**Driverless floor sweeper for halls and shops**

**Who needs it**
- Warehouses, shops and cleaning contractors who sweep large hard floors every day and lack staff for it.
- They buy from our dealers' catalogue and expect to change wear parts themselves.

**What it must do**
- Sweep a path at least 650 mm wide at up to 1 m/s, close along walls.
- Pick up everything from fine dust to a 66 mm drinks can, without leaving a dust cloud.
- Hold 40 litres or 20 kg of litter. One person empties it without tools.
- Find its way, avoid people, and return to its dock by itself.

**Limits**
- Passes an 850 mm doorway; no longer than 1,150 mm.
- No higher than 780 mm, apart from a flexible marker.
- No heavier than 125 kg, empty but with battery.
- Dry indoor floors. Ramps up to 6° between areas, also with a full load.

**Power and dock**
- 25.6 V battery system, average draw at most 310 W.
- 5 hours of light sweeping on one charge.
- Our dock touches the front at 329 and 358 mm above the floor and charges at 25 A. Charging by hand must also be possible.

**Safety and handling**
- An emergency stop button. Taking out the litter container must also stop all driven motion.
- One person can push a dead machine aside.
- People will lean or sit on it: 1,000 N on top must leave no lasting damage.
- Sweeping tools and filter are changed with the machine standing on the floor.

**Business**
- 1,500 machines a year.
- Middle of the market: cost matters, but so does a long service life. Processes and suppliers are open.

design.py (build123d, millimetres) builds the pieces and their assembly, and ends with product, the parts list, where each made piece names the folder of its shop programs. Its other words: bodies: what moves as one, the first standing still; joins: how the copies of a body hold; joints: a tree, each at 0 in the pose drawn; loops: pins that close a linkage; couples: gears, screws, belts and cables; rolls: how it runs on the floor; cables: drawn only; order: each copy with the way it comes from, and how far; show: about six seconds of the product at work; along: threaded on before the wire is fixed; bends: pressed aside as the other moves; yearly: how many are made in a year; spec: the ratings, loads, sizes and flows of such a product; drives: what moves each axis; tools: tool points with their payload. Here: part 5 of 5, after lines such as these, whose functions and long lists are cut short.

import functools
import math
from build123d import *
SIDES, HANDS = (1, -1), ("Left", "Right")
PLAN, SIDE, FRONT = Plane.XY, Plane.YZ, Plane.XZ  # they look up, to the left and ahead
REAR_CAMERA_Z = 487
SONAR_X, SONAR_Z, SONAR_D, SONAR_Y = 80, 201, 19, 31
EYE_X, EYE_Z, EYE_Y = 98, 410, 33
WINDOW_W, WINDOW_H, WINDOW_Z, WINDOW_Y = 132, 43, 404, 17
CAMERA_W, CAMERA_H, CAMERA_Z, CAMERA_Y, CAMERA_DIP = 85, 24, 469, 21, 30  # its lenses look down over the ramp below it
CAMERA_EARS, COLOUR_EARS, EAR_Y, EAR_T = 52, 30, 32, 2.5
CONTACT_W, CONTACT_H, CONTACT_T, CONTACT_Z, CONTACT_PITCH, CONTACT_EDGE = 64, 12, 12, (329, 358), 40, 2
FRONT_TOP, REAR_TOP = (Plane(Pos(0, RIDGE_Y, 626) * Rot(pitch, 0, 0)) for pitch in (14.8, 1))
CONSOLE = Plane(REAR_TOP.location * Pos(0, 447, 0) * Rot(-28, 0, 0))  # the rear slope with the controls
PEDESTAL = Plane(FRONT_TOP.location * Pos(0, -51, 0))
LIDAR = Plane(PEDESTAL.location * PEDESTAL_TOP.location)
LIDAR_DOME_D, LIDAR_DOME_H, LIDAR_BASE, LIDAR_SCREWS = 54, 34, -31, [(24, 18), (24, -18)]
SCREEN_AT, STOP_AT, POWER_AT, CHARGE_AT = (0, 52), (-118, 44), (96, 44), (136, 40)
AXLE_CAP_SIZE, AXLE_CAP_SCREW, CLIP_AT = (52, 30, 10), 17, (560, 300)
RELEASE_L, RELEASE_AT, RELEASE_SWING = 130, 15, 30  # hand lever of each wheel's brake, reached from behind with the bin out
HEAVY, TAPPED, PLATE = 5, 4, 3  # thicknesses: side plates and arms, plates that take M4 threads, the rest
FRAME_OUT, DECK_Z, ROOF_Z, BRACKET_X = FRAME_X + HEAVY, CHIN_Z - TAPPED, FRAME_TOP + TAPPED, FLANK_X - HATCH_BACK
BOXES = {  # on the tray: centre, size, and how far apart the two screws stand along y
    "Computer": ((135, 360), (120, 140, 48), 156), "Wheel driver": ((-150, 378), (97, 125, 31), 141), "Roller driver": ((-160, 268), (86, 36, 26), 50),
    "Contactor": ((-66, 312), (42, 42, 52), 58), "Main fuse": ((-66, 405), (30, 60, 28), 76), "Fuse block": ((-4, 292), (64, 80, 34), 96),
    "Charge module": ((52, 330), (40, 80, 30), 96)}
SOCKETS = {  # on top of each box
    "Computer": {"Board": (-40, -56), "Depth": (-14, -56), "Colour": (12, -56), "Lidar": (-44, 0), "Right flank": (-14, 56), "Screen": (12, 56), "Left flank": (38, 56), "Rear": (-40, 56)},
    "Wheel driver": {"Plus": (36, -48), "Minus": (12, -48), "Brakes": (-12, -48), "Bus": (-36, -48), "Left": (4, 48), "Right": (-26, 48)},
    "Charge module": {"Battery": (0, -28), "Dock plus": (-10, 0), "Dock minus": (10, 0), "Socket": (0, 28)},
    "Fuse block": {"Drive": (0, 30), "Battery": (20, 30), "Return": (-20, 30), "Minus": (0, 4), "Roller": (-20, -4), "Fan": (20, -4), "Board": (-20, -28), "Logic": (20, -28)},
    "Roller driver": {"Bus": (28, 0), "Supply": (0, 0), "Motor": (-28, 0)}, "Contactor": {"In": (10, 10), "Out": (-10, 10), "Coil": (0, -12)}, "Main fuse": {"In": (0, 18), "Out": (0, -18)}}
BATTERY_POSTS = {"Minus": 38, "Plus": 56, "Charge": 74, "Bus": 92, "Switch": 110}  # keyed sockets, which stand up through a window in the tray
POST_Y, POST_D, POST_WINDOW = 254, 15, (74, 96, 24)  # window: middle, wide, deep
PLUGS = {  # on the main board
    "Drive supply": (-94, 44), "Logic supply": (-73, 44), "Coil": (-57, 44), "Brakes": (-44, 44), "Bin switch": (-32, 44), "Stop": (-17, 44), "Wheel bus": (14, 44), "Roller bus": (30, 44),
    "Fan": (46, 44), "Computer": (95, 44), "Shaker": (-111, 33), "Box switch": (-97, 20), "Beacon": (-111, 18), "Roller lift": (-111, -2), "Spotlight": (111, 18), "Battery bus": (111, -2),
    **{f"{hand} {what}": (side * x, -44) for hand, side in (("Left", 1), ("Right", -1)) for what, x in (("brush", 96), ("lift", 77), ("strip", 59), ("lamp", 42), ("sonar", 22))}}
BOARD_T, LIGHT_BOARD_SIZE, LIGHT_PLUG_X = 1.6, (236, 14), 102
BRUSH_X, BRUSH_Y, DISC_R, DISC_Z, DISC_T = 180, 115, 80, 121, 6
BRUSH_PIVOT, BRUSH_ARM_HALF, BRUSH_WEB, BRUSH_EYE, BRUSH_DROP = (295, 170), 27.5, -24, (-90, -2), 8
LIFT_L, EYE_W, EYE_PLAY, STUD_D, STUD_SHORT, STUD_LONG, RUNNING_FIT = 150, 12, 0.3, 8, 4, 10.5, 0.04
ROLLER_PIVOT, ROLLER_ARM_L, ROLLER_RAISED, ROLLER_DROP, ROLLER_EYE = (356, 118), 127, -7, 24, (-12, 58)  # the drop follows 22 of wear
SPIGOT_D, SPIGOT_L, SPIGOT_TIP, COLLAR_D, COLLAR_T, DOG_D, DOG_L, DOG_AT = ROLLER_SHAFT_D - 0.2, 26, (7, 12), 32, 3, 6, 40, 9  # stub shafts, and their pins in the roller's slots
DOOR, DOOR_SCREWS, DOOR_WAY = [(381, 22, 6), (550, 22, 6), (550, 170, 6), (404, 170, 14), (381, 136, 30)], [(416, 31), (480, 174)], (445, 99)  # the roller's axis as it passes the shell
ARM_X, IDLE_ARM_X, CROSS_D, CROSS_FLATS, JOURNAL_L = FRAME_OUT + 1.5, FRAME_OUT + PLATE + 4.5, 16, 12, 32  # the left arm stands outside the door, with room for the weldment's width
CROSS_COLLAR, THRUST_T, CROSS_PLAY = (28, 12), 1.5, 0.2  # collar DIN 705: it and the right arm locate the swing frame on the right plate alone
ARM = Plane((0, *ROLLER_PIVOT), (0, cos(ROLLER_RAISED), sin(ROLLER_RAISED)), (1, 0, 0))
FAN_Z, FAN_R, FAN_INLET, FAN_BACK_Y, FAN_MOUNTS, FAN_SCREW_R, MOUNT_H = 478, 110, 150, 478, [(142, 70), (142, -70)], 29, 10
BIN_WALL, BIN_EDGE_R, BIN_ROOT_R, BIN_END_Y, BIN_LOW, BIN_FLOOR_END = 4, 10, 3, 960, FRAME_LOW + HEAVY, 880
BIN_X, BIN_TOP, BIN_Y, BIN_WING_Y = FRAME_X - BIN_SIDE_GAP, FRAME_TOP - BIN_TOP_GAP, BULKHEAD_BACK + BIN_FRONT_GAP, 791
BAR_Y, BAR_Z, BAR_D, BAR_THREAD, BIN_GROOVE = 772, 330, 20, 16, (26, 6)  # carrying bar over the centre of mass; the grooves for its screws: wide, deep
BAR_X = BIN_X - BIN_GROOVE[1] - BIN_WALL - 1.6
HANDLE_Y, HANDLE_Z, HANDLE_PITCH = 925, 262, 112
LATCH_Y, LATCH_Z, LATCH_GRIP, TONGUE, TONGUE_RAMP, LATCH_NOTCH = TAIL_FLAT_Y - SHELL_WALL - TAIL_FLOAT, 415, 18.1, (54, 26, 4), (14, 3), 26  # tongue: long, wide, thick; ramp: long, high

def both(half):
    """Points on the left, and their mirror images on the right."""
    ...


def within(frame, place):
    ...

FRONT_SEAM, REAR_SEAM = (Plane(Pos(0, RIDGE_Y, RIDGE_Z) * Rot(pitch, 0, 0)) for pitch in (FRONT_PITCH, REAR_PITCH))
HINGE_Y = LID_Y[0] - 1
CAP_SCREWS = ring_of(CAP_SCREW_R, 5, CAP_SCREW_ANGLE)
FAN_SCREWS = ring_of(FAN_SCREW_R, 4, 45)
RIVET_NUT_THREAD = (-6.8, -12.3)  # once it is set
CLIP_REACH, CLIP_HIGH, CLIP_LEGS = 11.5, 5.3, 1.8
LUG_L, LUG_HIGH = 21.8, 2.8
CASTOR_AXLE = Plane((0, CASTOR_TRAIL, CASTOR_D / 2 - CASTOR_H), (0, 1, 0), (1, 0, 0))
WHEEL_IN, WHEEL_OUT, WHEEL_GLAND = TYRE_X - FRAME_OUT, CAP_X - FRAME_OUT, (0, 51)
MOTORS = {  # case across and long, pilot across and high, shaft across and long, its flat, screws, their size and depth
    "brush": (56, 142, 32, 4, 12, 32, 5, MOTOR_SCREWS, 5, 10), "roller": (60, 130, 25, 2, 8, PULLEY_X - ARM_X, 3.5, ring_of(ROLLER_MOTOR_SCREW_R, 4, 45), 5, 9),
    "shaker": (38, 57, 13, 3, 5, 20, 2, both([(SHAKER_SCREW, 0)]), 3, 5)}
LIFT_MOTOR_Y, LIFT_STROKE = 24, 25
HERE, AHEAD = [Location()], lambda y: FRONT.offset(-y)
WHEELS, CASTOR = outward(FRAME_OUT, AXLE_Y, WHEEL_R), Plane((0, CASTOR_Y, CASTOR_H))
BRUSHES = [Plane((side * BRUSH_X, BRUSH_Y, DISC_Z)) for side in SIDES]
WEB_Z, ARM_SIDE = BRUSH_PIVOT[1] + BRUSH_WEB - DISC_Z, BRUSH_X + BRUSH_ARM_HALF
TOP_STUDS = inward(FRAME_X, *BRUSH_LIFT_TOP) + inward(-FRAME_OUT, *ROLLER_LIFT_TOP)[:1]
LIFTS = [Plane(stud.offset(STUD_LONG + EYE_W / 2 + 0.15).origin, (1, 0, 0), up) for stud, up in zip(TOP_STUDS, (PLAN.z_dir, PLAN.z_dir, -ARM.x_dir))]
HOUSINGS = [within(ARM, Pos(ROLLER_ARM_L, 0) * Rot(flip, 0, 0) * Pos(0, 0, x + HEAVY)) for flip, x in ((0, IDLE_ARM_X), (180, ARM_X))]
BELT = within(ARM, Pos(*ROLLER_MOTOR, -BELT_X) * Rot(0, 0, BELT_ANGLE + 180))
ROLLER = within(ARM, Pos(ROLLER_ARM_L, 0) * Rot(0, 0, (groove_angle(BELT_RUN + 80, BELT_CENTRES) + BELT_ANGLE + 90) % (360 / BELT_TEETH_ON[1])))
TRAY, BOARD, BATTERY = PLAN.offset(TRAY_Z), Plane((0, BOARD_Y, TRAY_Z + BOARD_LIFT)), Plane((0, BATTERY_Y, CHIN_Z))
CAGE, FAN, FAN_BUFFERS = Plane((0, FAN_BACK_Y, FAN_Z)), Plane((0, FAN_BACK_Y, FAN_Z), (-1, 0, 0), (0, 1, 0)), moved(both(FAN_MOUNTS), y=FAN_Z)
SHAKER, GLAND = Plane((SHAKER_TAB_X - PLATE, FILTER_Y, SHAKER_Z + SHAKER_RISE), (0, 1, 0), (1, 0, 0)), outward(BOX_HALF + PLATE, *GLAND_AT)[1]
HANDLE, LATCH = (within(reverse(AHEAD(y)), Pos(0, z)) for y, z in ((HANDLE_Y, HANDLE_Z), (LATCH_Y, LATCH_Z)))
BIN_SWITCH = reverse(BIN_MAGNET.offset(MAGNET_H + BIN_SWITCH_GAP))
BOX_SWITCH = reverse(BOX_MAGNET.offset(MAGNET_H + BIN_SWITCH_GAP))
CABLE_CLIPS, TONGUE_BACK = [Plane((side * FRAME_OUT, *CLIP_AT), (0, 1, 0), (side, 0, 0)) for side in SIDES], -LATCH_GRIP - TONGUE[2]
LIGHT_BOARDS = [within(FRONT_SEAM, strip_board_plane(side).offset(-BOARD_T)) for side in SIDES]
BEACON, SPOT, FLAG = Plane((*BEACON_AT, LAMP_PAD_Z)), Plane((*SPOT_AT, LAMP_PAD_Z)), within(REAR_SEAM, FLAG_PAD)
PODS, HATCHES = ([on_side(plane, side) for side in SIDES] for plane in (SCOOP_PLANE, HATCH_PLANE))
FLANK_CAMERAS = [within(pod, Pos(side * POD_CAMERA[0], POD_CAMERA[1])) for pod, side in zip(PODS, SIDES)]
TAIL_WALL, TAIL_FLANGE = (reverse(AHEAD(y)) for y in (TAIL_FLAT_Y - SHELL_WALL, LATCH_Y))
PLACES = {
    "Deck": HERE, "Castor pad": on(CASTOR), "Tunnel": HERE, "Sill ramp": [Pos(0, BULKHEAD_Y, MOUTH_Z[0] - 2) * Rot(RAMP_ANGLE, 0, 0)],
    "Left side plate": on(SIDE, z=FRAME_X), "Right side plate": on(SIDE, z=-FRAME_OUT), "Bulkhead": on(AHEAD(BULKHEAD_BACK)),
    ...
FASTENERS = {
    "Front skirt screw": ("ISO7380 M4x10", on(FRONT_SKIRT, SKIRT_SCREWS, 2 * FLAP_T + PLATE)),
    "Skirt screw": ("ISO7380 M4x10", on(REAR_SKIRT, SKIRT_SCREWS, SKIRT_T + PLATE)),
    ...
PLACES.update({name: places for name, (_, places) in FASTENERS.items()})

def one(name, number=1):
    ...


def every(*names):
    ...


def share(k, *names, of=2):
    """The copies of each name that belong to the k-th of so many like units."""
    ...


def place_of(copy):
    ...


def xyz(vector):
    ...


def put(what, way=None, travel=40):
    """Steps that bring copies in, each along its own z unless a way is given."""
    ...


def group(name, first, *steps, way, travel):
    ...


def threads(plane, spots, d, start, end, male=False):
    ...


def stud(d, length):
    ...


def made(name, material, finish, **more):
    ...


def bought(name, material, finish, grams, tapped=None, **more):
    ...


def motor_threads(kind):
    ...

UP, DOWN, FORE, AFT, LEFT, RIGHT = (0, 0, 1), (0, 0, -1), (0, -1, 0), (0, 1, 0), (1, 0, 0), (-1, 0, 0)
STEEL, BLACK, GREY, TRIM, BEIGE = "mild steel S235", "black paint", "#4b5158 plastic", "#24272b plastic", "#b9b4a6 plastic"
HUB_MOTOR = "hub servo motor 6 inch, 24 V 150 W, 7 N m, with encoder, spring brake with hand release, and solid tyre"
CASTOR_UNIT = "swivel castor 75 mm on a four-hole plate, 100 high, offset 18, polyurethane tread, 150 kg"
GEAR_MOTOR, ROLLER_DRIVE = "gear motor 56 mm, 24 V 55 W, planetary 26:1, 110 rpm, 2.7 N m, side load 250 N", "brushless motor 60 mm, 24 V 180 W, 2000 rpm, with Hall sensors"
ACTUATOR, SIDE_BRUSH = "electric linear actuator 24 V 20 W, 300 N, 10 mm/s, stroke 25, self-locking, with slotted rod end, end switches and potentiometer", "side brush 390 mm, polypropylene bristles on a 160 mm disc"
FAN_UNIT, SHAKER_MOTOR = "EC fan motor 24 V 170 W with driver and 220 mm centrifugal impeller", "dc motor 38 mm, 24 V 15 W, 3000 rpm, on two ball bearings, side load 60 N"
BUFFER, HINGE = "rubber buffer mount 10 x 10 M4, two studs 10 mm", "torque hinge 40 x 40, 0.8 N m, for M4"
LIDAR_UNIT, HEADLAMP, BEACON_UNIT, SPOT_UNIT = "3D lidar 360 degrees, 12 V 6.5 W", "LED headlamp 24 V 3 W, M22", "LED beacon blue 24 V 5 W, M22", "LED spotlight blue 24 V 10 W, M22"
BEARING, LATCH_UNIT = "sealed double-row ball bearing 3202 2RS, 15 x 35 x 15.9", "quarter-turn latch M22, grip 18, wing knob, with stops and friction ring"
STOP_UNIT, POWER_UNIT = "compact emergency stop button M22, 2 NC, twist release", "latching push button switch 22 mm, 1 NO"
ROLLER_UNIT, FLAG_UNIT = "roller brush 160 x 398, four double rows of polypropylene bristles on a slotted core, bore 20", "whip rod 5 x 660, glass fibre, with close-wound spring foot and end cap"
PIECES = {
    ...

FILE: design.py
    "Light strip": made("Light strip", "acrylic", "#b9c4ff plastic"),  # opal: it lets the light through
    **{name: {"bought": size} for name, (size, _) in FASTENERS.items()},
    **{name: bought("large washer ISO7093 M6, 18 x 1.6", "steel", "blackened steel", 2.8) for name in ("Cross shaft washer", "Spring washer", "Tongue washer", "Bar washer")},
    **{name: bought("thick washer 5.3 x 20 x 3, 200 HV, zinc steel", "zinc steel", "zinc steel", 6.9) for name in ("Chin washer", "Tray washer", "Mast washer")},
    **{name: bought("knurled rivet nut M5 for plastic walls to 5.5, flat head, steel, as set", "zinc steel", "zinc steel", 2.2, threads(PLAN, [(0, 0)], 5, *RIVET_NUT_THREAD)) for name in ("Chin insert", "Cover insert")},
    "Chin spacer": bought("aluminium round spacer M5 x 3, plain, outside 10", "aluminium", "aluminium", 0.5), "Tail pin": bought("aluminium round spacer M6 x 25, plain, outside 12", "aluminium", "aluminium", 5.5),
    "Door screw": bought("knurled thumb screw M4 x 8, with collar, head 16 x 9.5", "stainless steel 303", "stainless steel", 8.4, stud(4, 8)),
    "Shaft collar": bought("shaft collar DIN 705 A, 16 x 28 x 12, for an M6 set screw", "steel", "zinc steel", 37, threads(SIDE, [(0, CROSS_COLLAR[1] / 2)], 6, CROSS_D / 2, CROSS_COLLAR[0] / 2)),
    "Thrust washer": bought("thrust washer 16 x 24 x 1.5, plastic", "filled pa6 with solid lubricant", "dark grey plastic", 0.5),
    "Contact washer": bought("brass washer 4.3 x 12 x 1, nickel plated", "brass", "nickel", 0.8), "Lug washer": bought("spring lock washer M4, DIN 127 B, 4.1 x 7.6 x 0.9", "spring steel", "zinc steel", 0.2),
    "Mouth seal": bought("hollow D-section seal, 20 high when free, self-adhesive, 0.08 N a mm at 6 mm of squeeze, 640 long", "rubber EPDM", "black rubber", 55),
    "Top seal": bought("nylon brush seal, 17 high when free, self-adhesive, 850 long", "PA6", "black plastic", 22, flexible=True), "Seam seal": bought("T-section seal 20 x 4, 425 long", "rubber EPDM", "black rubber", 24),
    **{name: bought("panel nut M22x1.5", "brass", "nickel", 10, threads(PLAN, [(0, 0)], 22, 0, 5)) for name in ("Headlamp nut", "Panel nut", "Latch nut")},
    "Castor plate": bought(CASTOR_UNIT, "zinc steel", "zinc steel", 206), "Castor fork": bought(CASTOR_UNIT, "zinc steel", "zinc steel", 218), "Castor wheel": bought(CASTOR_UNIT, "rubber", "grey", 110),
    "Wheel stator": bought(HUB_MOTOR, "steel", "steel", 2300), "Wheel rotor": bought(HUB_MOTOR, "aluminium", "#8f8b80 paint", 1550, threads(PLAN, CAP_SCREWS, 4, WHEEL_OUT, WHEEL_OUT - 9)),
    "Tyre": bought(HUB_MOTOR, "polyurethane rubber", "#a8a394 rubber", 250), "Brake lever": bought(HUB_MOTOR, "steel", "red paint", 58),
    "Arm bush": bought("flanged plain bush 12 x 14 x 9, flange 20, plastic", "filled pa6 with solid lubricant", "dark grey plastic", 0.8),
    "Cross shaft bush": bought("flanged plain bush 16 x 18 x 6, flange 24, plastic", "filled pa6 with solid lubricant", "dark grey plastic", 0.7),
    "Brush motor": bought(GEAR_MOTOR, "steel and zinc", "steel", 1550, motor_threads("brush")), "Brush motor shaft": bought(GEAR_MOTOR, "steel C45", "steel", 35),
    "Brush disc": bought(SIDE_BRUSH, "PP", "black plastic", 110), "Bristles": bought(SIDE_BRUSH, "PP", "#17171a plastic", 280, flexible=True),
    "Actuator case": bought(ACTUATOR, "aluminium", "aluminium", 240), "Actuator rod": bought(ACTUATOR, "stainless steel", "steel", 70),
    "Bearing outer ring": bought(BEARING, "bearing steel", "steel", 44), "Bearing inner ring": bought(BEARING, "bearing steel", "steel", 22),
    "Key": bought("parallel key DIN6885 A 5 x 5 x 20", "steel C45", "steel", 3.7), "Drive pin": bought("spring pin 6 x 40, slotted, ISO 8752", "spring steel", "oiled spring steel", 5.3),
    "Roller core": bought(ROLLER_UNIT, "PP", "black plastic", 480), "Roller bristles": bought(ROLLER_UNIT, "PP", "#17171a plastic", 420, flexible=True),
    "Roller motor": bought(ROLLER_DRIVE, "aluminium", BLACK, 1880, motor_threads("roller")), "Roller motor shaft": bought(ROLLER_DRIVE, "steel C45", "steel", 22),
    "Motor pulley": bought("timing pulley HTD 5M, 16 teeth, 15 mm belt, bore 8", "aluminium 6061", "aluminium", 24, threads(SIDE, [(0, 4)], 4, 4, 8.5)),
    "Roller pulley": bought("timing pulley HTD 5M, 40 teeth, 15 mm belt, bore 15, keyway, without flanges", "aluminium 6061", "aluminium", 165, threads(SIDE, [(0, 4)], 5, 9.8, 20)),
    "Belt": bought("timing belt round-tooth 5 mm, 15 wide, endless, 575 long, 115 teeth", "rubber", "black rubber", 30, flexible=True),
    "Fan stator": bought(FAN_UNIT, "aluminium", BLACK, 900, threads(PLAN, FAN_SCREWS, 4, 0, 8)), "Fan rotor": bought(FAN_UNIT, "PA6-GF30", "black plastic", 700),
    "Fan mount stud": bought(BUFFER, "zinc steel", "zinc steel", 1.5, stud(4, 10)), "Fan mount rubber": bought(BUFFER, "rubber", "black rubber", 0.7, flexible=True),
    "Fan mount plate": bought(BUFFER, "zinc steel", "zinc steel", 1.5, threads(PLAN, [(0, 0)], 4, MOUNT_H, MOUNT_H + 10, True)),
    "Cable gland": {"bought": "GLAND M12"}, "Cable clip": bought("lined cable clamp for a 6 mm cable, one M5 screw", "zinc steel", "zinc steel", 5.1),
    "Contact lug": bought("insulated cable lug for M4, 6 mm2", "copper, tinned", "tin", 1.7),
    "Filter": bought("pleated HEPA panel filter 280 x 200 x 60", "PP", "white plastic", 850),
    "Shaker motor": bought(SHAKER_MOTOR, "zinc steel", "zinc steel", 227, motor_threads("shaker")), "Shaker motor shaft": bought(SHAKER_MOTOR, "steel", "steel", 3),
    **{name: bought("bow handle, holes 112 apart, M5", "PA6-GF30", "black plastic", 42, threads(PLAN, both([(HANDLE_PITCH / 2, 0)]), 5, 0, 10)) for name in ("Bin handle", "Box handle")},
    **{name: bought("coded magnet 25 x 5 with M4 stud, for a safety switch", "PA6", "black plastic", 12, stud(4, 12)) for name in ("Bin magnet", "Box magnet")}, "Cover magnet": bought("pot magnet 16 x 5 with counterbored hole, ferrite, 15 N", "steel", "nickel", 6),
    "Cover strike": bought("steel counter plate 27 x 2 with M4 stud", "zinc steel", "zinc steel", 10, stud(4, 12)),
    **{name: bought("magnetic safety switch M12 x 45, range 10 mm, two contacts 30 V 0.2 A", "brass", "nickel", 24, stud(12, 40)) for name in ("Bin switch", "Box switch")},
    "Latch housing": bought(LATCH_UNIT, "zinc die-cast", BLACK, 38, stud(22, 18)),
    "Latch knob": bought(LATCH_UNIT, "zinc die-cast", BLACK, 28, threads(PLAN, [(0, 0)], 6, TONGUE_BACK + 0.3, 10 - LATCH_GRIP)),
    "Latch tongue": bought("cam 54 x 26 x 4 with lead-in ramp for quarter-turn latches, square hole 8", "zinc steel", "zinc steel", 48),
    "Battery": bought("lithium iron phosphate battery 25.6 V 60 Ah, with protection board (BMS), thermistor, on/off input and insulated sockets", "steel", BLACK, 17000),
    "Computer": bought("fanless navigation computer 12 V 30 W", "aluminium", "aluminium", 1200), "Wheel driver": bought("dual servo driver 24 V, 2 x 15 A, 30 A peak, with safe torque off and separately fed brake outputs", "aluminium", BLACK, 480),
    "Roller driver": bought("brushless motor driver 24 V 10 A, 20 A peak", "aluminium", BLACK, 140), "Contactor": bought("dc contactor 100 A, coil 24 V 4 W, with mirror contact", "PA6", "black plastic", 330),
    "Main fuse": bought("fuse holder with 60 A fuse", "PA6", "black plastic", 80), "Fuse block": bought("fuse holder with 100 A return bar, for 4 blade fuses: 15, 15, 10 and 7.5 A", "PA6", "black plastic", 150),
    "Charge module": bought("ideal-diode module 24 V, two inputs of 30 A, with 40 A fuse", "aluminium", BLACK, 120),
    "Lidar base": bought(LIDAR_UNIT, "aluminium", BLACK, 215, threads(PLAN, both(LIDAR_SCREWS), 3, LIDAR_BASE, LIDAR_BASE + 6)), "Lidar dome": bought(LIDAR_UNIT, "PC", "#08090d plastic", 50),
    "Depth camera": bought("colour and depth camera, USB 5 V 3 W", "aluminium", BLACK, 75), "Colour camera": bought("colour camera, USB 5 V 1 W", "aluminium", BLACK, 45),
    **{name: bought("depth camera, USB 5 V 2 W", "aluminium", BLACK, 50) for name in ("Flank camera", "Rear camera")}, "Ultrasonic sensor": bought("ultrasonic distance sensor 19 mm, 5 V", "PBT", "#3a3f45 plastic", 12),
    "Headlamp": bought(HEADLAMP, "aluminium", BLACK, 26, stud(22, 20)), "Headlamp lens": bought(HEADLAMP, "PC", "chrome", 3),
    "Beacon base": bought(BEACON_UNIT, "aluminium", BLACK, 170, stud(22, 14)), "Beacon lens": bought(BEACON_UNIT, "PC", "#1238d8 plastic", 40),
    "Spotlight": bought(SPOT_UNIT, "aluminium", "#15162c paint", 420, stud(22, 14)), "Spotlight lens": bought(SPOT_UNIT, "PC", "#d6e2ff plastic", 12),
    "Hinge fixed leaf": bought(HINGE, "zinc die-cast", BLACK, 38), "Hinge moving leaf": bought(HINGE, "zinc die-cast", BLACK, 27),
    "Flag spring": bought(FLAG_UNIT, "spring steel", "blackened steel", 11), "Flag rod": bought(FLAG_UNIT, "glass fibre", "black plastic", 23), "Flag cap": bought(FLAG_UNIT, "rubber", "black rubber", 1),
    "Screen": bought("touch screen 5 inch, USB 5 V 3 W, with adhesive gasket", "glass", "black plastic", 190),
    "Stop switch": bought(STOP_UNIT, "PA6", "yellow plastic", 40, stud(22, 36)), "Stop button": bought(STOP_UNIT, "PA6", "red plastic", 12),
    "Power switch": bought(POWER_UNIT, "stainless steel", "steel", 28, stud(22, 30)), "Power button": bought(POWER_UNIT, "stainless steel", "steel", 2.5),
    "Charge socket": bought("charging socket 2 pole 30 A, M22", "PA6", "black plastic", 24, stud(22, 28))}


def hinge(name, base, body, where, axis, span=None, **more):
    return {"name": name, "type": "hinge", "on": base, "moves": body, "at": xyz(where), "axis": xyz(axis), **({"range": span} if span else {}), **more}


BODIES = {
    "frame": [], "castor fork": every("Castor fork"), "castor wheel": every("Castor wheel"),
    "roller arms": every("Cross shaft", "Left roller arm", "Right roller arm", "Shaft collar", "Collar set screw", "Thrust washer", "Cross shaft washer", "Cross shaft screw", "Bearing housing", "Bearing outer ring", "Housing screw",
                         "Roller motor", "Roller motor screw", "Belt", "Belt guard", "Belt guard screw") + [one("Roller stud screw"), one("Short eye stud", 3), one("Eye clip", 6)],
    "roller": every("Roller shaft", "Idler shaft", "Drive pin", "Roller core", "Roller bristles", "Bearing inner ring", "Key", "Roller pulley", "Roller pulley set screw"),
    "roller motor": every("Roller motor shaft", "Motor pulley", "Motor pulley set screw"), "fan": every("Fan rotor"), "shaker": every("Shaker motor shaft", "Shaker weight", "Weight set screw"),
    "bin": every("Bin", "Bin handle", "Handle washer", "Handle screw", "Carrying bar", "Bar washer", "Bar screw", "Bin magnet", "Bin magnet washer", "Bin magnet nut"),
    "bin latch": every("Latch knob", "Latch tongue", "Tongue washer", "Tongue screw"),
    "filter lid": every("Filter lid", "Hinge moving leaf") + share(1, "Hinge screw", "Hinge nut")}
JOINTS = [
    hinge("castor swivel", "frame", "castor fork", CASTOR.origin, UP), hinge("castor wheel", "castor fork", "castor wheel", within(CASTOR, CASTOR_AXLE).origin, LEFT),
    hinge("roller lift", "frame", "roller arms", ARM.origin, RIGHT, [0, ROLLER_DROP]), hinge("roller", "roller arms", "roller", ROLLER.origin, RIGHT),  # it throws the litter over its top
    hinge("roller motor", "roller arms", "roller motor", BELT.origin, RIGHT), hinge("fan", "frame", "fan", FAN.origin, FORE), hinge("shaker", "frame", "shaker", SHAKER.origin, LEFT),
    hinge("filter lid", "frame", "filter lid", REAR_TOP.from_local_coords((0, HINGE_Y, 5.5)), LEFT, [0, 110], holds_by=["Hinge fixed leaf-1", "Hinge moving leaf-1"]),
    hinge("bin latch", "frame", "bin latch", LATCH.origin, FORE, [0, 90], holds_by=["Latch housing-1", "Latch knob-1"]),
    {"name": "bin", "type": "slide", "on": "frame", "moves": "bin", "axis": list(AFT), "at": [0, BIN_Y, BIN_LOW], "range": [0, 380], "after": {"bin latch": 90}, "comes_out": True,
     "holds_by": ["Bin-1", "Latch tongue-1"]}]  # 50 N press the bin into its seal, and the latch keeps it there

DRIVES = [
    {"joint": "roller lift", "by": ["Actuator case-3", "Actuator rod-3"], "rated": 17, "peak": 26, "speed": 9.7, "brake": True},  # no actuator has a brake: its screw locks itself
    {"joint": "roller", "by": ["Roller motor-1", "Roller motor shaft-1"], "rated": 2.1, "peak": 4.2, "speed": 4800},
    {"joint": "fan", "by": ["Fan stator-1", "Fan rotor-1"], "rated": 0.4, "peak": 0.6, "speed": 19800},
    {"joint": "shaker", "by": ["Shaker motor-1", "Shaker motor shaft-1"], "rated": 0.035, "peak": 0.09, "speed": 18000}]
for k, (side, hand) in enumerate(zip(SIDES, ("left", "right"))):
    n = k + 1
    BODIES[f"{hand} wheel"] = share(k, "Wheel rotor", "Tyre", "Wheel cap", "Wheel cap screw")
    BODIES[f"{hand} brake lever"] = share(k, "Brake lever")
    BODIES[f"{hand} brush arm"] = share(k, "Brush arm", "Brush motor", "Brush motor screw", "Arm stud screw") + [one("Arm bush", n), one("Arm bush", n + 2), one("Short eye stud", n), one("Eye clip", n + 3)]
    BODIES[f"{hand} brush"] = share(k, "Brush motor shaft", "Brush hub", "Hub set screw", "Brush disc", "Bristles", "Disc screw")
    JOINTS += [hinge(f"{hand} wheel", "frame", f"{hand} wheel", WHEELS[k].origin, LEFT),
               hinge(f"{hand} brake release", "frame", f"{hand} brake lever", WHEELS[k].origin, LEFT, [0, RELEASE_SWING], holds_by=[one("Wheel stator", n), one("Brake lever", n)]),
               hinge(f"{hand} brush lift", "frame", f"{hand} brush arm", (side * BRUSH_X, *BRUSH_PIVOT), LEFT, [0, BRUSH_DROP]),
               hinge(f"{hand} brush", f"{hand} brush arm", f"{hand} brush", BRUSHES[k].origin, (0, 0, -side))]
    DRIVES += [{"joint": f"{hand} wheel", "by": [one("Wheel stator", n), one("Wheel rotor", n)], "rated": 7, "peak": 18, "speed": 905, "brake": True},
               {"joint": f"{hand} brush lift", "by": [one("Actuator case", n), one("Actuator rod", n)], "rated": 26, "peak": 40, "speed": 6.4, "brake": True},
               {"joint": f"{hand} brush", "by": [one("Brush motor", n), one("Brush motor shaft", n)], "rated": 2.7, "peak": 3.4, "speed": 660}]  # the peak is that of the controller's 2.8 A limit
LOOPS, LIFT_NAMES = [], ("left actuator", "right actuator", "roller actuator")
for k, (name, arm) in enumerate(zip(LIFT_NAMES, ("left brush arm", "right brush arm", "roller arms"))):
    BODIES[name], BODIES[f"{name} rod"] = [one("Actuator case", k + 1)], [one("Actuator rod", k + 1)]
    JOINTS += [hinge(f"{name} swing", "frame", name, LIFTS[k].origin, LEFT, [-4, 4]),
               {"name": f"{name} stroke", "type": "slide", "on": name, "moves": f"{name} rod", "at": xyz(LIFTS[k].origin), "axis": xyz(-LIFTS[k].z_dir), "range": [0, LIFT_STROKE]}]
    LOOPS.append({"between": [f"{name} rod", arm], "at": xyz(LIFTS[k].offset(-LIFT_L).origin), "axis": list(LEFT)})  # the stud hangs in the end of its slot

PLATES = ["Left side plate-1", "Right side plate-1"]
JOINS = [
    *([plate, one(other), "weld"] for plate in PLATES for other in ("Deck", "Tunnel", "Sill ramp", "Bulkhead", "Roof", "Bin floor")),
    ["Roller door-1", "Outrigger-1", "weld"], [PLATES[1], "Outrigger-2", "weld"],
    *([one(a), one(b), "weld"] for a, b in (("Deck", "Castor pad"), ("Deck", "Tunnel"), ("Bulkhead", "Bin floor"), ("Bin floor", "Bin rail"), ("Bulkhead", "Baffle"), ("Bulkhead", "Roof"), ("Bulkhead", "Filter box"), ("Roof", "Filter box"), ("Box cover", "Magnet tab"))),
    *([plate, one("Cross shaft bush", k + 1), "press"] for k, plate in enumerate(PLATES)), *([one("Brush arm", k % 2 + 1), one("Arm bush", k + 1), "press"] for k in range(4)),
    *([one("Bearing housing", n), one("Bearing outer ring", n), "press"] for n in (1, 2)),
    *([stub, one(name, k + 1), "press"] for k, stub in enumerate(every("Idler shaft", "Roller shaft")) for name in ("Bearing inner ring", "Drive pin")),
    *(["Roof-1", copy, "weld"] for copy in every("Filter guide")),
    *([one(a), copy, "press"] for a, b in (("Tray", "Standoff"), ("Deck", "Deck nut"), ("Roof", "Roof nut"), ("Roof", "Tail nut"), ("Fan cage", "Cage nut")) for copy in every(b)),  # self-clinching
    *(["Body shell-1", copy, "crimp"] for copy in every("Chin insert", "Cover insert")),
    *([magnet, strike, "magnet"] for magnet, strike in zip(every("Cover magnet"), every("Cover strike"))),
    *([one(a), copy, "glue"] for a, b in (("Face panel", "Camera window"), ("Face panel", "Camera pane"), ("Face panel", "Ultrasonic sensor"), ("Front cover", "Light strip"), ("Rear cover", "Screen"), ("Flag socket", "Flag spring"),
                                          ("Bulkhead", "Mouth seal"), ("Roof", "Top seal"), ("Roof", "Filter seal"), ("Box cover", "Box seal"), ("Rear cover", "Seam seal"), ("Lidar pedestal", "Lidar collar"),
                                          ("Beacon base", "Beacon lens"), ("Spotlight", "Spotlight lens")) for copy in every(b)),
    *([one("Headlamp", n), one("Headlamp lens", n), "glue"] for n in (1, 2)), *(["Flag rod-1", copy, "press"] for copy in every("Flag spring", "Flag cap"))]


def wheel_steps(k):
    return [*put(share(k, "Axle block")), *put(share(k, "Axle block screw")), *put(share(k, "Wheel stator", "Brake lever", "Wheel rotor", "Tyre"), WHEELS[k].z_dir, 60), *put(share(k, "Axle cap")), *put(share(k, "Axle cap screw")),
            *put(share(k, "Cable clip")), *put(share(k, "Clip washer")), *put(share(k, "Clip screw"))]


def stud_steps(k):
    return [*put([one("Long eye stud", k + 1)]), *put([[*every("Top stud screw"), "Roller stud screw-2"][k]])]


def lift_steps(k):
    return [*put(share(k, "Actuator case", "Actuator rod", of=3), TOP_STUDS[k].z_dir, 25), *put([one("Eye clip", k + 1), one("Eye clip", k + 4)], FORE, 15)]


def brush_arm_steps(k):
    n = k + 1
    return [*group(f"{HANDS[k]} brush arm", [one("Brush arm", n)], put([one("Arm bush", n), one("Arm bush", n + 2)]), put([one("Short eye stud", n)], travel=20), put(share(k, "Arm stud screw")),
                   put(share(k, "Brush motor", "Brush motor shaft"), UP), put(share(k, "Brush motor screw")), put(share(k, "Brush hub"), DOWN), put(share(k, "Hub set screw")),
                   put(share(k, "Pivot pin"), (SIDES[k], 0, 0), 90), put(share(k, "Pivot washer")), put(share(k, "Pivot clip"), FORE, 20), way=UP, travel=300),
            *put(share(k, "Pivot screw")), *stud_steps(k), *lift_steps(k)]


def bearing_steps(k):
    """Stub, bearing and housing go into the arm as one."""
    out, stub = HOUSINGS[k].z_dir, every("Idler shaft", "Roller shaft")[k]
    return [*group(f"{HANDS[k]} bearing", share(k, "Bearing housing"), put(share(k, "Bearing outer ring", "Bearing inner ring"), -out), put([stub], -out, 70), put(share(k, "Drive pin"), travel=45), way=out, travel=70),
            *put(share(k, "Housing screw"))]


def flank_steps(k):
    return group(f"{HANDS[k]} flank insert", [one(f"{HANDS[k]} flank insert")], put(share(k, "Flank camera"), -PODS[k].z_dir), put(share(k, "Flank camera screw")), way=PODS[k].z_dir, travel=50)


FACE_STEPS = group("face", every("Face panel"), put(every("Camera window", "Camera pane")), put("Dock contact"), put("Contact washer"), put("Contact lug"), put("Lug washer"), put(every("Contact screw", "Lug screw")),
                   put(every("Depth camera", "Colour camera", "Ultrasonic sensor"), AFT), put("Camera screw"),
                   *(put(share(k, "Headlamp", "Headlamp lens"), travel=60) for k in (0, 1)), put("Headlamp nut"), way=FORE, travel=120)
FRONT_COVER_STEPS = group("front cover", every("Front cover"), put("Light strip"), put("Light board", -FRONT_SEAM.z_dir), put("Light board screw"), put("Cover magnet"), put("Cover magnet screw"),
                          group("pedestal", every("Lidar pedestal"), put("Lidar guard"), put("Guard screw"), put("Guard nut"), put("Lidar collar", -LIDAR.z_dir), way=PEDESTAL.z_dir, travel=40),
                          put("Pedestal screw"), way=FRONT_SEAM.z_dir, travel=90)
REAR_COVER_STEPS = group("rear cover", every("Rear cover"), put("Seam seal", FORE), put("Filter lid"), *(put(share(k, "Hinge fixed leaf", "Hinge moving leaf")) for k in (0, 1)), put("Hinge screw"), put("Hinge nut"),
                         put(every("Beacon base", "Beacon lens")), put(every("Spotlight", "Spotlight lens")), put("Screen"), put(every("Stop switch", "Stop button"), travel=60),
                         put(every("Power switch", "Power button")), put("Charge socket"), put("Panel nut"), put("Flag socket"), put("Flag washer"), put("Flag nut"), way=REAR_SEAM.z_dir, travel=60)
# The roller is fitted as it is changed, through the left hatch: the hatch, one screw of the arm and the door's two thumb screws come off; it slides off its stub, forward and out, and only the tips of one row brush the tunnel.
ROLLER_STEPS = [
    {"put": every("Roller core", "Roller bristles"), "path": [[SPIGOT_L + 2, 0, 0], xyz(Vector(0, *DOOR_WAY) - ROLLER.origin), [500, 0, 0]]},
    {"group": "roller door", "steps": [{"put": every("Roller door")}, *put(["Outrigger-1"], LEFT, 20)]}, {"put": ["@roller door"], "path": [[1.5, 0, 0], [0, -14, 0], [18, 0, 0], [0, -36, -12], [90, 0, 0]]}, *put("Door screw"),
    {"group": "left roller arm", "steps": [{"put": every("Left roller arm")}, *bearing_steps(0)]}, {"put": ["@left roller arm"], "path": [[36, 0, 0], [0, -12, -4], [100, 0, 0]]},
    *put(share(0, "Cross shaft washer")), *put(share(0, "Cross shaft screw"))]
ORDER = [
    {"put": every("Deck")}, *put("Castor pad", DOWN), *put("Tunnel", AFT), *put(PLATES, UP, 400), *put("Sill ramp", AFT, 260), *put("Bulkhead", AFT, 220), *put("Baffle", AFT, 220), *put("Bin floor", AFT, 220), *put("Bin rail"), *put("Roof", UP, 200),
    *put("Filter guide"), *put("Filter box", UP, 200), *put(["Outrigger-2"], RIGHT, 80), *put("Cross shaft bush"),
    *put("Deck nut", travel=140), *put(every("Roof nut", "Tail nut")),
    *put(every("Castor plate", "Castor fork", "Castor wheel"), DOWN, 120), *put("Castor screw"), *wheel_steps(0), *wheel_steps(1),
    *put("Side skirt"), *put("Short skirt strip"), *put("Side skirt screw"), *put(["Front skirt-1", "Rear skirt-1"], DOWN, 110), *put(["Front skirt-2"], DOWN, 110),
    *put("Long skirt strip", DOWN, 110), *put(every("Front skirt screw", "Skirt screw")),
    *put("Thrust washer", DOWN, 120), *put("Shaft collar", DOWN, 120), *put("Cross shaft", LEFT, 520),
    *group("right roller arm", every("Right roller arm"), put(["Short eye stud-3"]), put(["Roller stud screw-1"]), way=RIGHT, travel=32),
    *put(share(1, "Cross shaft washer")), *put(share(1, "Cross shaft screw")), *put("Collar set screw"), *bearing_steps(1), *put(every("Roller motor", "Roller motor shaft"), LEFT, 80), *put("Roller motor screw"),
    *put("Key"), *put("Belt guard", RIGHT, 60), *put("Belt guard screw", travel=60), *put("Motor pulley", RIGHT),
    {"put": every("Belt"), "in_place": "wound"}, *put("Roller pulley", RIGHT),  # the slack belt is laid round the motor's pulley, and the roller's pulley slides into it along the teeth
    *put(every("Roller pulley set screw", "Motor pulley set screw"), travel=20),
    *stud_steps(2), *brush_arm_steps(0), *brush_arm_steps(1), *lift_steps(2), *put(share(0, "Hatch stay"), LEFT, 80), *put(share(1, "Hatch stay"), RIGHT, 80), *put("Stay screw"),
    *put("Cable gland"), *put("Gland nut"), *put("Bin switch", UP, 50), *put("Bin switch nut", travel=45), *put("Box switch", RIGHT, 50), *put("Box switch nut", travel=45), *put("Mouth seal"), *put("Top seal", DOWN), *put("Filter seal", UP, 200),
    # The bin stands here, before its latch; in the shop the latch is fitted first and turned open, and the bin goes in last
    *group("bin", every("Bin"), put("Bin magnet"), put("Bin magnet washer"), put("Bin magnet nut"), put("Bin handle"), put("Handle washer"), put("Handle screw"),
           [{"put": every("Carrying bar"), "turn": {"at": [BAR_X, BAR_Y, BAR_Z - BAR_D / 2], "axis": list(FORE), "angle": 40}, "path": [[-40, 0, 0], [0, 0, 340]]}],
           [{"put": [one("Bar washer", k + 1)], "path": [[0, -40, 0], [-60 * side, 0, 0], [0, 0, 120]]} for k, side in enumerate(SIDES)],
           put(share(1, "Bar washer")), put("Bar screw"), way=AFT, travel=400),
    *put("Latch nut", UP, 60), *put("Latch tongue", UP, 70), *put(every("Latch housing", "Latch knob")), *put("Tongue washer"), *put("Tongue screw"),
    *(step for k in range(4) for step in put(share(k, "Fan mount stud", "Fan mount rubber", "Fan mount plate", of=4))),
    *group("fan", every("Fan cage"), put("Cage nut"), put(every("Fan stator", "Fan rotor"), AFT, 120), put("Fan screw"), put("Fan guard", AFT), put("Fan guard screw"), way=FORE, travel=100), *put("Fan mount nut"),
    *put("Filter rod", travel=200), *put("Rod nut", travel=210), *put(share(0, "Rod sleeve"), travel=200), *put("Filter", UP, 200),
    *group("shaker", every("Shaker frame"), put(every("Shaker motor", "Shaker motor shaft"), RIGHT), put("Shaker motor screw"), put("Shaker weight"), put("Weight set screw"), way=UP, travel=140),
    *put("Shaker spring", travel=140), *put("Spring washer", travel=120), *put(share(1, "Rod sleeve"), travel=120),
    *group("box cover", every("Box cover"), put("Magnet tab", DOWN), put("Box magnet"), put("Box magnet nut"), put("Box seal", DOWN), put("Box handle"), put("Box handle screw"), way=UP, travel=60), *put("Knurled nut"),
    {"put": every("Battery"), "path": [[0, 0, 20], [0, -20, 0], [0, 0, 300]]}, *put("Battery screw", travel=260),
    *group("tray", every("Tray"), put("Standoff", DOWN), put("Main board"), put("Board screw"), put(every(*BOXES)), put("Box screw"),
           put("Top bridge", UP, 100), put("Bridge screw"), group("lidar", every("Lidar mast"), put(every("Lidar base", "Lidar dome")), put("Lidar screw"), way=UP, travel=80),
           put("Mast washer"), put("Mast screw"), way=UP, travel=250), *put("Tray washer"), *put("Tray screw"),
    *group("hood", every("Body shell"), put(every("Chin insert", "Cover insert")), put("Cover strike"), put("Cover strike washer"), put("Cover strike nut"),
           put("Rear camera", FORE), put("Rear camera screw"), put("Rear camera nut"),
           REAR_COVER_STEPS, put("Rear cover screw"), put("Long cover screw", travel=60), FACE_STEPS, [{"put": every("Face screw"), "path": [[0, 80, 0], [0, 0, -440]]}],
           flank_steps(0), flank_steps(1), put("Flank screw"), put("Flank nut washer"), put("Flank nut"), put("Flank washer"), put("Flank back screw"), way=UP, travel=660),
    *put("Chin spacer", DOWN), *put("Chin washer"), *put("Chin screw"), *put("Tail pin"), *put("Tail screw"), *FRONT_COVER_STEPS, *put("Cover screw", travel=50), *ROLLER_STEPS,
    *({"put": [one(f"{hand} hatch")], "path": [[0, 0, -16], [side * 40, 0, 0]]} for hand, side in zip(HANDS, SIDES)), *put("Hatch screw"), *put("Wheel cap"), *put("Wheel cap screw"),
    *(step for k in (0, 1) for step in put(share(k, "Brush disc", "Bristles"), DOWN, 130)), *put("Disc screw"), *put(every("Flag spring", "Flag rod", "Flag cap"))]


def lead(d, colour, *stops, ending=None):
    """A cable through points of the frame; its last two lie on the body that it ends on."""
    points = [Vector(*p) for p in stops]
    ways = [(b - a).normalized() for a, b in zip(points, points[1:])]
    ways = [ways[0], *((a + b).normalized() for a, b in zip(ways, ways[1:])), ways[-1]]
    return {"d": d, "finish": f"{colour} rubber", "through": [[ending if ending and k >= len(points) - 2 else "frame", xyz(p), xyz(w)] for k, (p, w) in enumerate(zip(points, ways))]}


def out_of(plane, x, y, z, reach):
    return [plane.from_local_coords((x, y, z + h)) for h in (0, reach)]


def plug(name):
    return out_of(BOARD, *PLUGS[name], BOARD_T, 28)


def socket(box, name):
    (x, y), (_, _, h), _ = BOXES[box]
    return out_of(TRAY, x + SOCKETS[box][name][0], y + SOCKETS[box][name][1], h + 4, 16)


def post(name):
    return out_of(TRAY, BATTERY_POSTS[name], POST_Y, 0, 40)


def into(points):
    return points[::-1]


def arch(d, colour, start, end, rise=28):
    """A lead that arches from one upright socket to another."""
    a, b = start[0], end[0]
    crest, across = ((a.X + b.X) / 2, (a.Y + b.Y) / 2, max(a.Z, b.Z) + rise), Vector(b.X - a.X, b.Y - a.Y).normalized()
    return {"d": d, "finish": f"{colour} rubber", "through": [["frame", xyz(p), xyz(way)] for p, way in ((a, UP), (crest, across), (b, DOWN))]}


def channel(side, z):
    """The way to the tail between the filter box and the shell."""
    return [(side * 203, 520, z), (side * 203, 800, z)]


def flank_leads(k):
    side, hand, m = SIDES[k], HANDS[k], lambda *points: [(SIDES[k] * x, y, z) for x, y, z in points]
    strip_end = LIGHT_BOARDS[k].from_local_coords((LIGHT_PLUG_X, 0, 0))
    return [
        lead(4, "black", *plug(f"{hand} brush"), *m((122, 112, 450), (160, 104, 400), (BRUSH_X - 2, BRUSH_Y - 2, 345)), *into(out_of(BRUSHES[k], 0, 0, WEB_Z + PLATE + MOTORS["brush"][1] + 3, 25)), ending=f"{hand.lower()} brush arm"),
        lead(4, "black", *plug(f"{hand} lift"), *m((110, 140, 462), (170, 190, 420)), *into(out_of(LIFTS[k], 0, LIFT_MOTOR_Y, -10, 30)), ending=LIFT_NAMES[k]),
        lead(3, "black", *plug(f"{hand} strip"), *m((70, 170, 490), (90, 262, 530), (120, 262, 510), (125, 170, 480), (140, 190, 515), (144, 250, 556), (154, 284, 570)),  # the loop lets the cover rise 150, to be unplugged
             strip_end + (-side * 12, -12, -7), strip_end),
        lead(3, "black", *plug(f"{hand} lamp"), *m((62, 108, 448)), *into(out_of(AHEAD(EYE_Y), side * EYE_X, EYE_Z, -20, -22))),
        lead(3, "grey", *plug(f"{hand} sonar"), *m((28, 112, 446), (40, 97, 420), (74, 96, 250)), *into(out_of(AHEAD(SONAR_Y + 26), side * SONAR_X, SONAR_Z, 0, -16))),
        lead(4, "grey", *socket("Computer", f"{hand} flank"), (side * 150 + 20, 452, 535), *channel(side, 530)[:1], *m((205, 690, 450)), *into(out_of(FLANK_CAMERAS[k], 0, 0, -14, -18))),
        lead(6, "black", *socket("Wheel driver", hand), *([(-120, 452, 454), (-60, 463, 424), (150, 464, 414)] if side > 0 else [(-186, 452, 455)]),
             *m((212, 494, 420), *[(FRAME_OUT + CLIP_HIGH, CLIP_AT[0] - CLIP_REACH, CLIP_AT[1] + h) for h in (40, 12, -12, -40)]), *into(out_of(Plane(WHEELS[k].from_local_coords((*WHEEL_GLAND, WHEEL_IN - 8))), 0, 0, 6, 60))),
        lead(5, ("red", "black")[k], *[place_of(one("Contact lug", k + 1)).from_local_coords((LUG_L + x, 0, LUG_HIGH + x / 5)) for x in (0, 14)], (74, 52, CONTACT_Z[k] + 8), (72 + 10 * k, 92, 410),
             (70 + 10 * k, 120, 478), (46 + 20 * k, 230, 515), (42 + 20 * k, 310, 492), *into(socket("Charge module", ("Dock plus", "Dock minus")[k])))]


# Battery: the latching power button lies on its protection board's on/off input; switched off, every rail is dead. Its keyed plugs are reached with the front cover off.
# Battery rail: 25.6 V, 60 A through the main fuse. It feeds the contactor and, through a 7.5 A fuse, the main board: converters (12 V 5 A, 5 V, 3.3 V), lamps (fuse 2) and stop circuit (fuse 2).
# Drive rail: 25.6 V, 55 A behind the contactor. It feeds the wheel driver (2 x 15 A) and, through the fuse block, the roller driver (10 A, fuse 15), the fan's own driver (7 A, fuse 10)
#   and the main board (fuse 15) with its choppers for the side brushes (2.8 A by their shunts, fuse 4 each), bridges for the actuators (3 x 1.5 A) and switch for the shaker (1 A, fuse 2).
#   The leads from the fuse block have both cores. The battery's minus goes straight to the block's return bar, where every return has its own lead, the wheel driver's too.
#   The ground core of each signal lead has a resettable fuse on the main board, so that it can't stand in for a loose return.
#   What a braking wheel returns with the contactor open goes back to the battery through a diode; a suppressor clamps the rail from 35 V, and the controller measures it.
# Stop: two channels, each through one contact of the stop button, one of the bin switch, one of the box switch, the coil of a relay with guided contacts, and a switch of the controller.
#   The relays' contacts lie in series, and feed the contactor's coil, the wheel driver's safe torque off, the drive rail's switched precharge and, by a lead of their own, both wheel brakes.
#   So the button, the bin, the filter box's cover or the controller, by either channel alone, drops the contactor, takes the torque off and closes the brakes.
#   The controller reads both channels, the relays' and the contactor's mirror contacts. To push the robot, the bin is drawn and each brake's lever lifted; a switch in the motor then bars the drive.
# Signals: CAN from the main board to computer, wheel driver, roller driver and battery; PWM and tacho to the fan;
#   encoders, Hall sensors, brakes and the actuators' potentiometers inside the motor cables.
# Lamps: headlamps, light boards, beacon and spotlight on switches of the main board; the ultrasonic sensors on its 5 V.
# Computer: 12 V from the main board; it feeds and reads the lidar (Ethernet), five cameras and the screen (USB).
# Charging: dock contacts and charge socket, 25 A, each through its own diode in the charge module and its 40 A fuse to the battery's charge port; neither is live from the battery or from the other.
# Every lead ends in a plug or lug and is tied down every 200 mm; only the wheels' clips and the contacts' lugs are drawn
CABLES = [
    lead(6, "red", *post("Plus"), (40, 270, 486), (-30, 320, 512), (-64, 396, 490), *into(socket("Main fuse", "In"))),
    arch(6, "black", post("Minus"), socket("Fuse block", "Minus"), 34),
    arch(7, "black", post("Charge"), socket("Charge module", "Battery"), 36), arch(3, "grey", plug("Battery bus"), post("Bus"), 56), arch(4, "yellow", plug("Brakes"), socket("Wheel driver", "Brakes"), 84),
    arch(6, "red", socket("Main fuse", "Out"), socket("Contactor", "In")), arch(6, "red", socket("Contactor", "Out"), socket("Wheel driver", "Plus")),
    arch(6, "red", socket("Contactor", "Out"), socket("Fuse block", "Drive"), 36), arch(6, "red", socket("Main fuse", "Out"), socket("Fuse block", "Battery"), 56),
    arch(6, "black", socket("Wheel driver", "Minus"), socket("Fuse block", "Return"), 72), arch(6, "black", socket("Fuse block", "Roller"), socket("Roller driver", "Supply"), 62),
    arch(6, "black", socket("Fuse block", "Board"), plug("Drive supply"), 40), arch(4, "red", socket("Fuse block", "Logic"), plug("Logic supply"), 56), arch(3, "black", plug("Coil"), socket("Contactor", "Coil")),
    arch(3, "grey", plug("Wheel bus"), socket("Wheel driver", "Bus"), 66), arch(3, "grey", plug("Roller bus"), socket("Roller driver", "Bus"), 40),
    arch(5, "black", plug("Computer"), socket("Computer", "Board"), 34),
    lead(5, "black", *socket("Fuse block", "Fan"), (38, 330, 474), (54, 410, 476), (30, 442, 478), *into(out_of(FAN, 3, 0, 0, -16))),
    lead(3, "grey", *plug("Fan"), (47, 240, 470), (62, 400, 474), (36, 446, 470), *into(out_of(FAN, -4, 0, 0, -14))),
    lead(3, "yellow", *plug("Bin switch"), (-40, 262, 486), (-60, 340, 480), (-160, 446, 476), *channel(-1, 480), (-176, 846, 474), (-90, 884, 476), *into(out_of(BIN_SWITCH, 0, 0, -45, -22))),
    lead(3, "yellow", *plug("Box switch"), (-106, 262, 497), (-140, 440, 508), (-204, 540, 504), (-216, 690, 507), *into(out_of(BOX_SWITCH, 0, 0, -45, -18))),
    lead(6, "black", *socket("Roller driver", "Motor"), (-176, 244, 458), (-156, 220, 425), (-150, 224, 378), (-146, 300, 358), (-84, 336, 336), (-40, 344, 304),
         *into(out_of(Plane(PLACES["Roller motor"][0]), 0, 0, -MOTORS["roller"][1] - 3, -25)), ending="roller arms"),
    lead(4, "black", *plug("Roller lift"), (-140, 160, 448), (-196, 166, 396), (-222, 160, 300), (-230, 164, 240), *into(out_of(LIFTS[2], 0, LIFT_MOTOR_Y, -10, 30)), ending=LIFT_NAMES[2]),
    lead(4, "black", *plug("Shaker"), (-118, 262, 500), (-150, 440, 520), (-214, 540, 512), (-228, 618, 528), *out_of(GLAND, 0, 0, 36, -56),
         (-90, 630, 535), (-40, 660, 540), (-40, 750, 540), (-100, 765, 515), (-105, 712, 490), *into(out_of(SHAKER, 0, 0, -MOTORS["shaker"][1] - 3, -25))),  # with a loop, so that the frame lifts out
    lead(3, "black", *plug("Beacon"), (-150, 300, 510), *into(out_of(BEACON, 0, 0, -14, -25))), lead(3, "black", *plug("Spotlight"), (160, 300, 520), *into(out_of(SPOT, 0, 0, -14, -25))),
    lead(4, "yellow", *plug("Stop"), (-28, 270, 496), (-70, 340, 494), (-160, 440, 492), *channel(-1, 495), (-180, 838, 505), *into(out_of(CONSOLE, *STOP_AT, -36, -22))),
    lead(3, "black", *post("Switch"), (118, 284, 490), (130, 390, 500), *channel(1, 505), (170, 840, 515), *into(out_of(CONSOLE, *POWER_AT, -30, -22))),
    lead(7, "black", *socket("Charge module", "Socket"), (58, 392, 466), (84, 452, 462), (180, 480, 434), *channel(1, 425), (186, 846, 480), *into(out_of(CONSOLE, *CHARGE_AT, -28, -28))),
    lead(4, "grey", *socket("Computer", "Screen"), (170, 455, 490), *channel(1, 480), (168, 842, 492), (50, 850, 530), *into(out_of(CONSOLE, *SCREEN_AT, -14, -22))),
    lead(4, "grey", *socket("Computer", "Rear"), (122, 444, 505), (184, 520, 540), (184, 800, 540), (140, 852, 480), (50, 866, 470), *into(out_of(TAIL_WALL, 0, REAR_CAMERA_Z, -14, -25))),
    lead(5, "grey", *socket("Computer", "Lidar"), (55, 352, 515), *into(out_of(LIDAR, 0, 0, LIDAR_BASE, -35))),
    lead(4, "grey", *socket("Computer", "Depth"), (100, 262, 500), (30, 150, 484), *into(out_of(AHEAD(EAR_Y), 0, CAMERA_Z, -14, -25))),
    lead(4, "grey", *socket("Computer", "Colour"), (120, 258, 490), (10, 150, 468), (0, 96, 425), *into(out_of(AHEAD(EAR_Y), 0, WINDOW_Z, -14, -20))),
    *flank_leads(0), *flank_leads(1)]

product = {
    "name": "Driverless floor sweeper", "yearly": 1500, "pieces": PIECES, "bodies": BODIES, "joins": JOINS, "joints": JOINTS, "loops": LOOPS, "drives": DRIVES,
    "couples": [{"follows": "roller motor", "drive": "roller", "between": ["Motor pulley-1", "Roller pulley-1"], "belt": "Belt-1"}],
    "bends": [["Top seal-1", "Bin-1"], ["Mouth seal-1", "Bin-1"]],
    "rolls": {"along": list(FORE), "wheels": [["left wheel", "Tyre-1"], ["right wheel", "Tyre-2"], ["castor wheel", "Castor wheel-1"]]},
    "tools": [{"on": "Bin-1", "at": [0, 780, 200], "payload_kg": 20}], "order": ORDER,
    "cables": CABLES,
    "show": [{"light": True, "seconds": 0.4}, {"move": {"left brush lift": 3.8, "right brush lift": 3.8, "roller lift": 10.3}, "seconds": 1},
             {"move": {"roll": 700, "left brush": 1080, "right brush": 1080, "roller": 2880, "fan": 3600}, "seconds": 3.2, "steady": True},
             {"move": {"left brush lift": 0, "right brush lift": 0, "roller lift": 0, "shaker": 1800}, "seconds": 1},
             {"move": {"bin latch": 90}, "seconds": 0.3}, {"move": {"bin": 220}, "seconds": 0.7}, {"move": {"bin": 0}, "seconds": 0.5}, {"move": {"bin latch": 0}, "seconds": 0.2}],
    # With the fan at full speed and heavy litter the battery lasts about 3 h.
    "spec": {"grams": 112000, "volts": 25.6, "watts": 310, "run_hours": 5}}
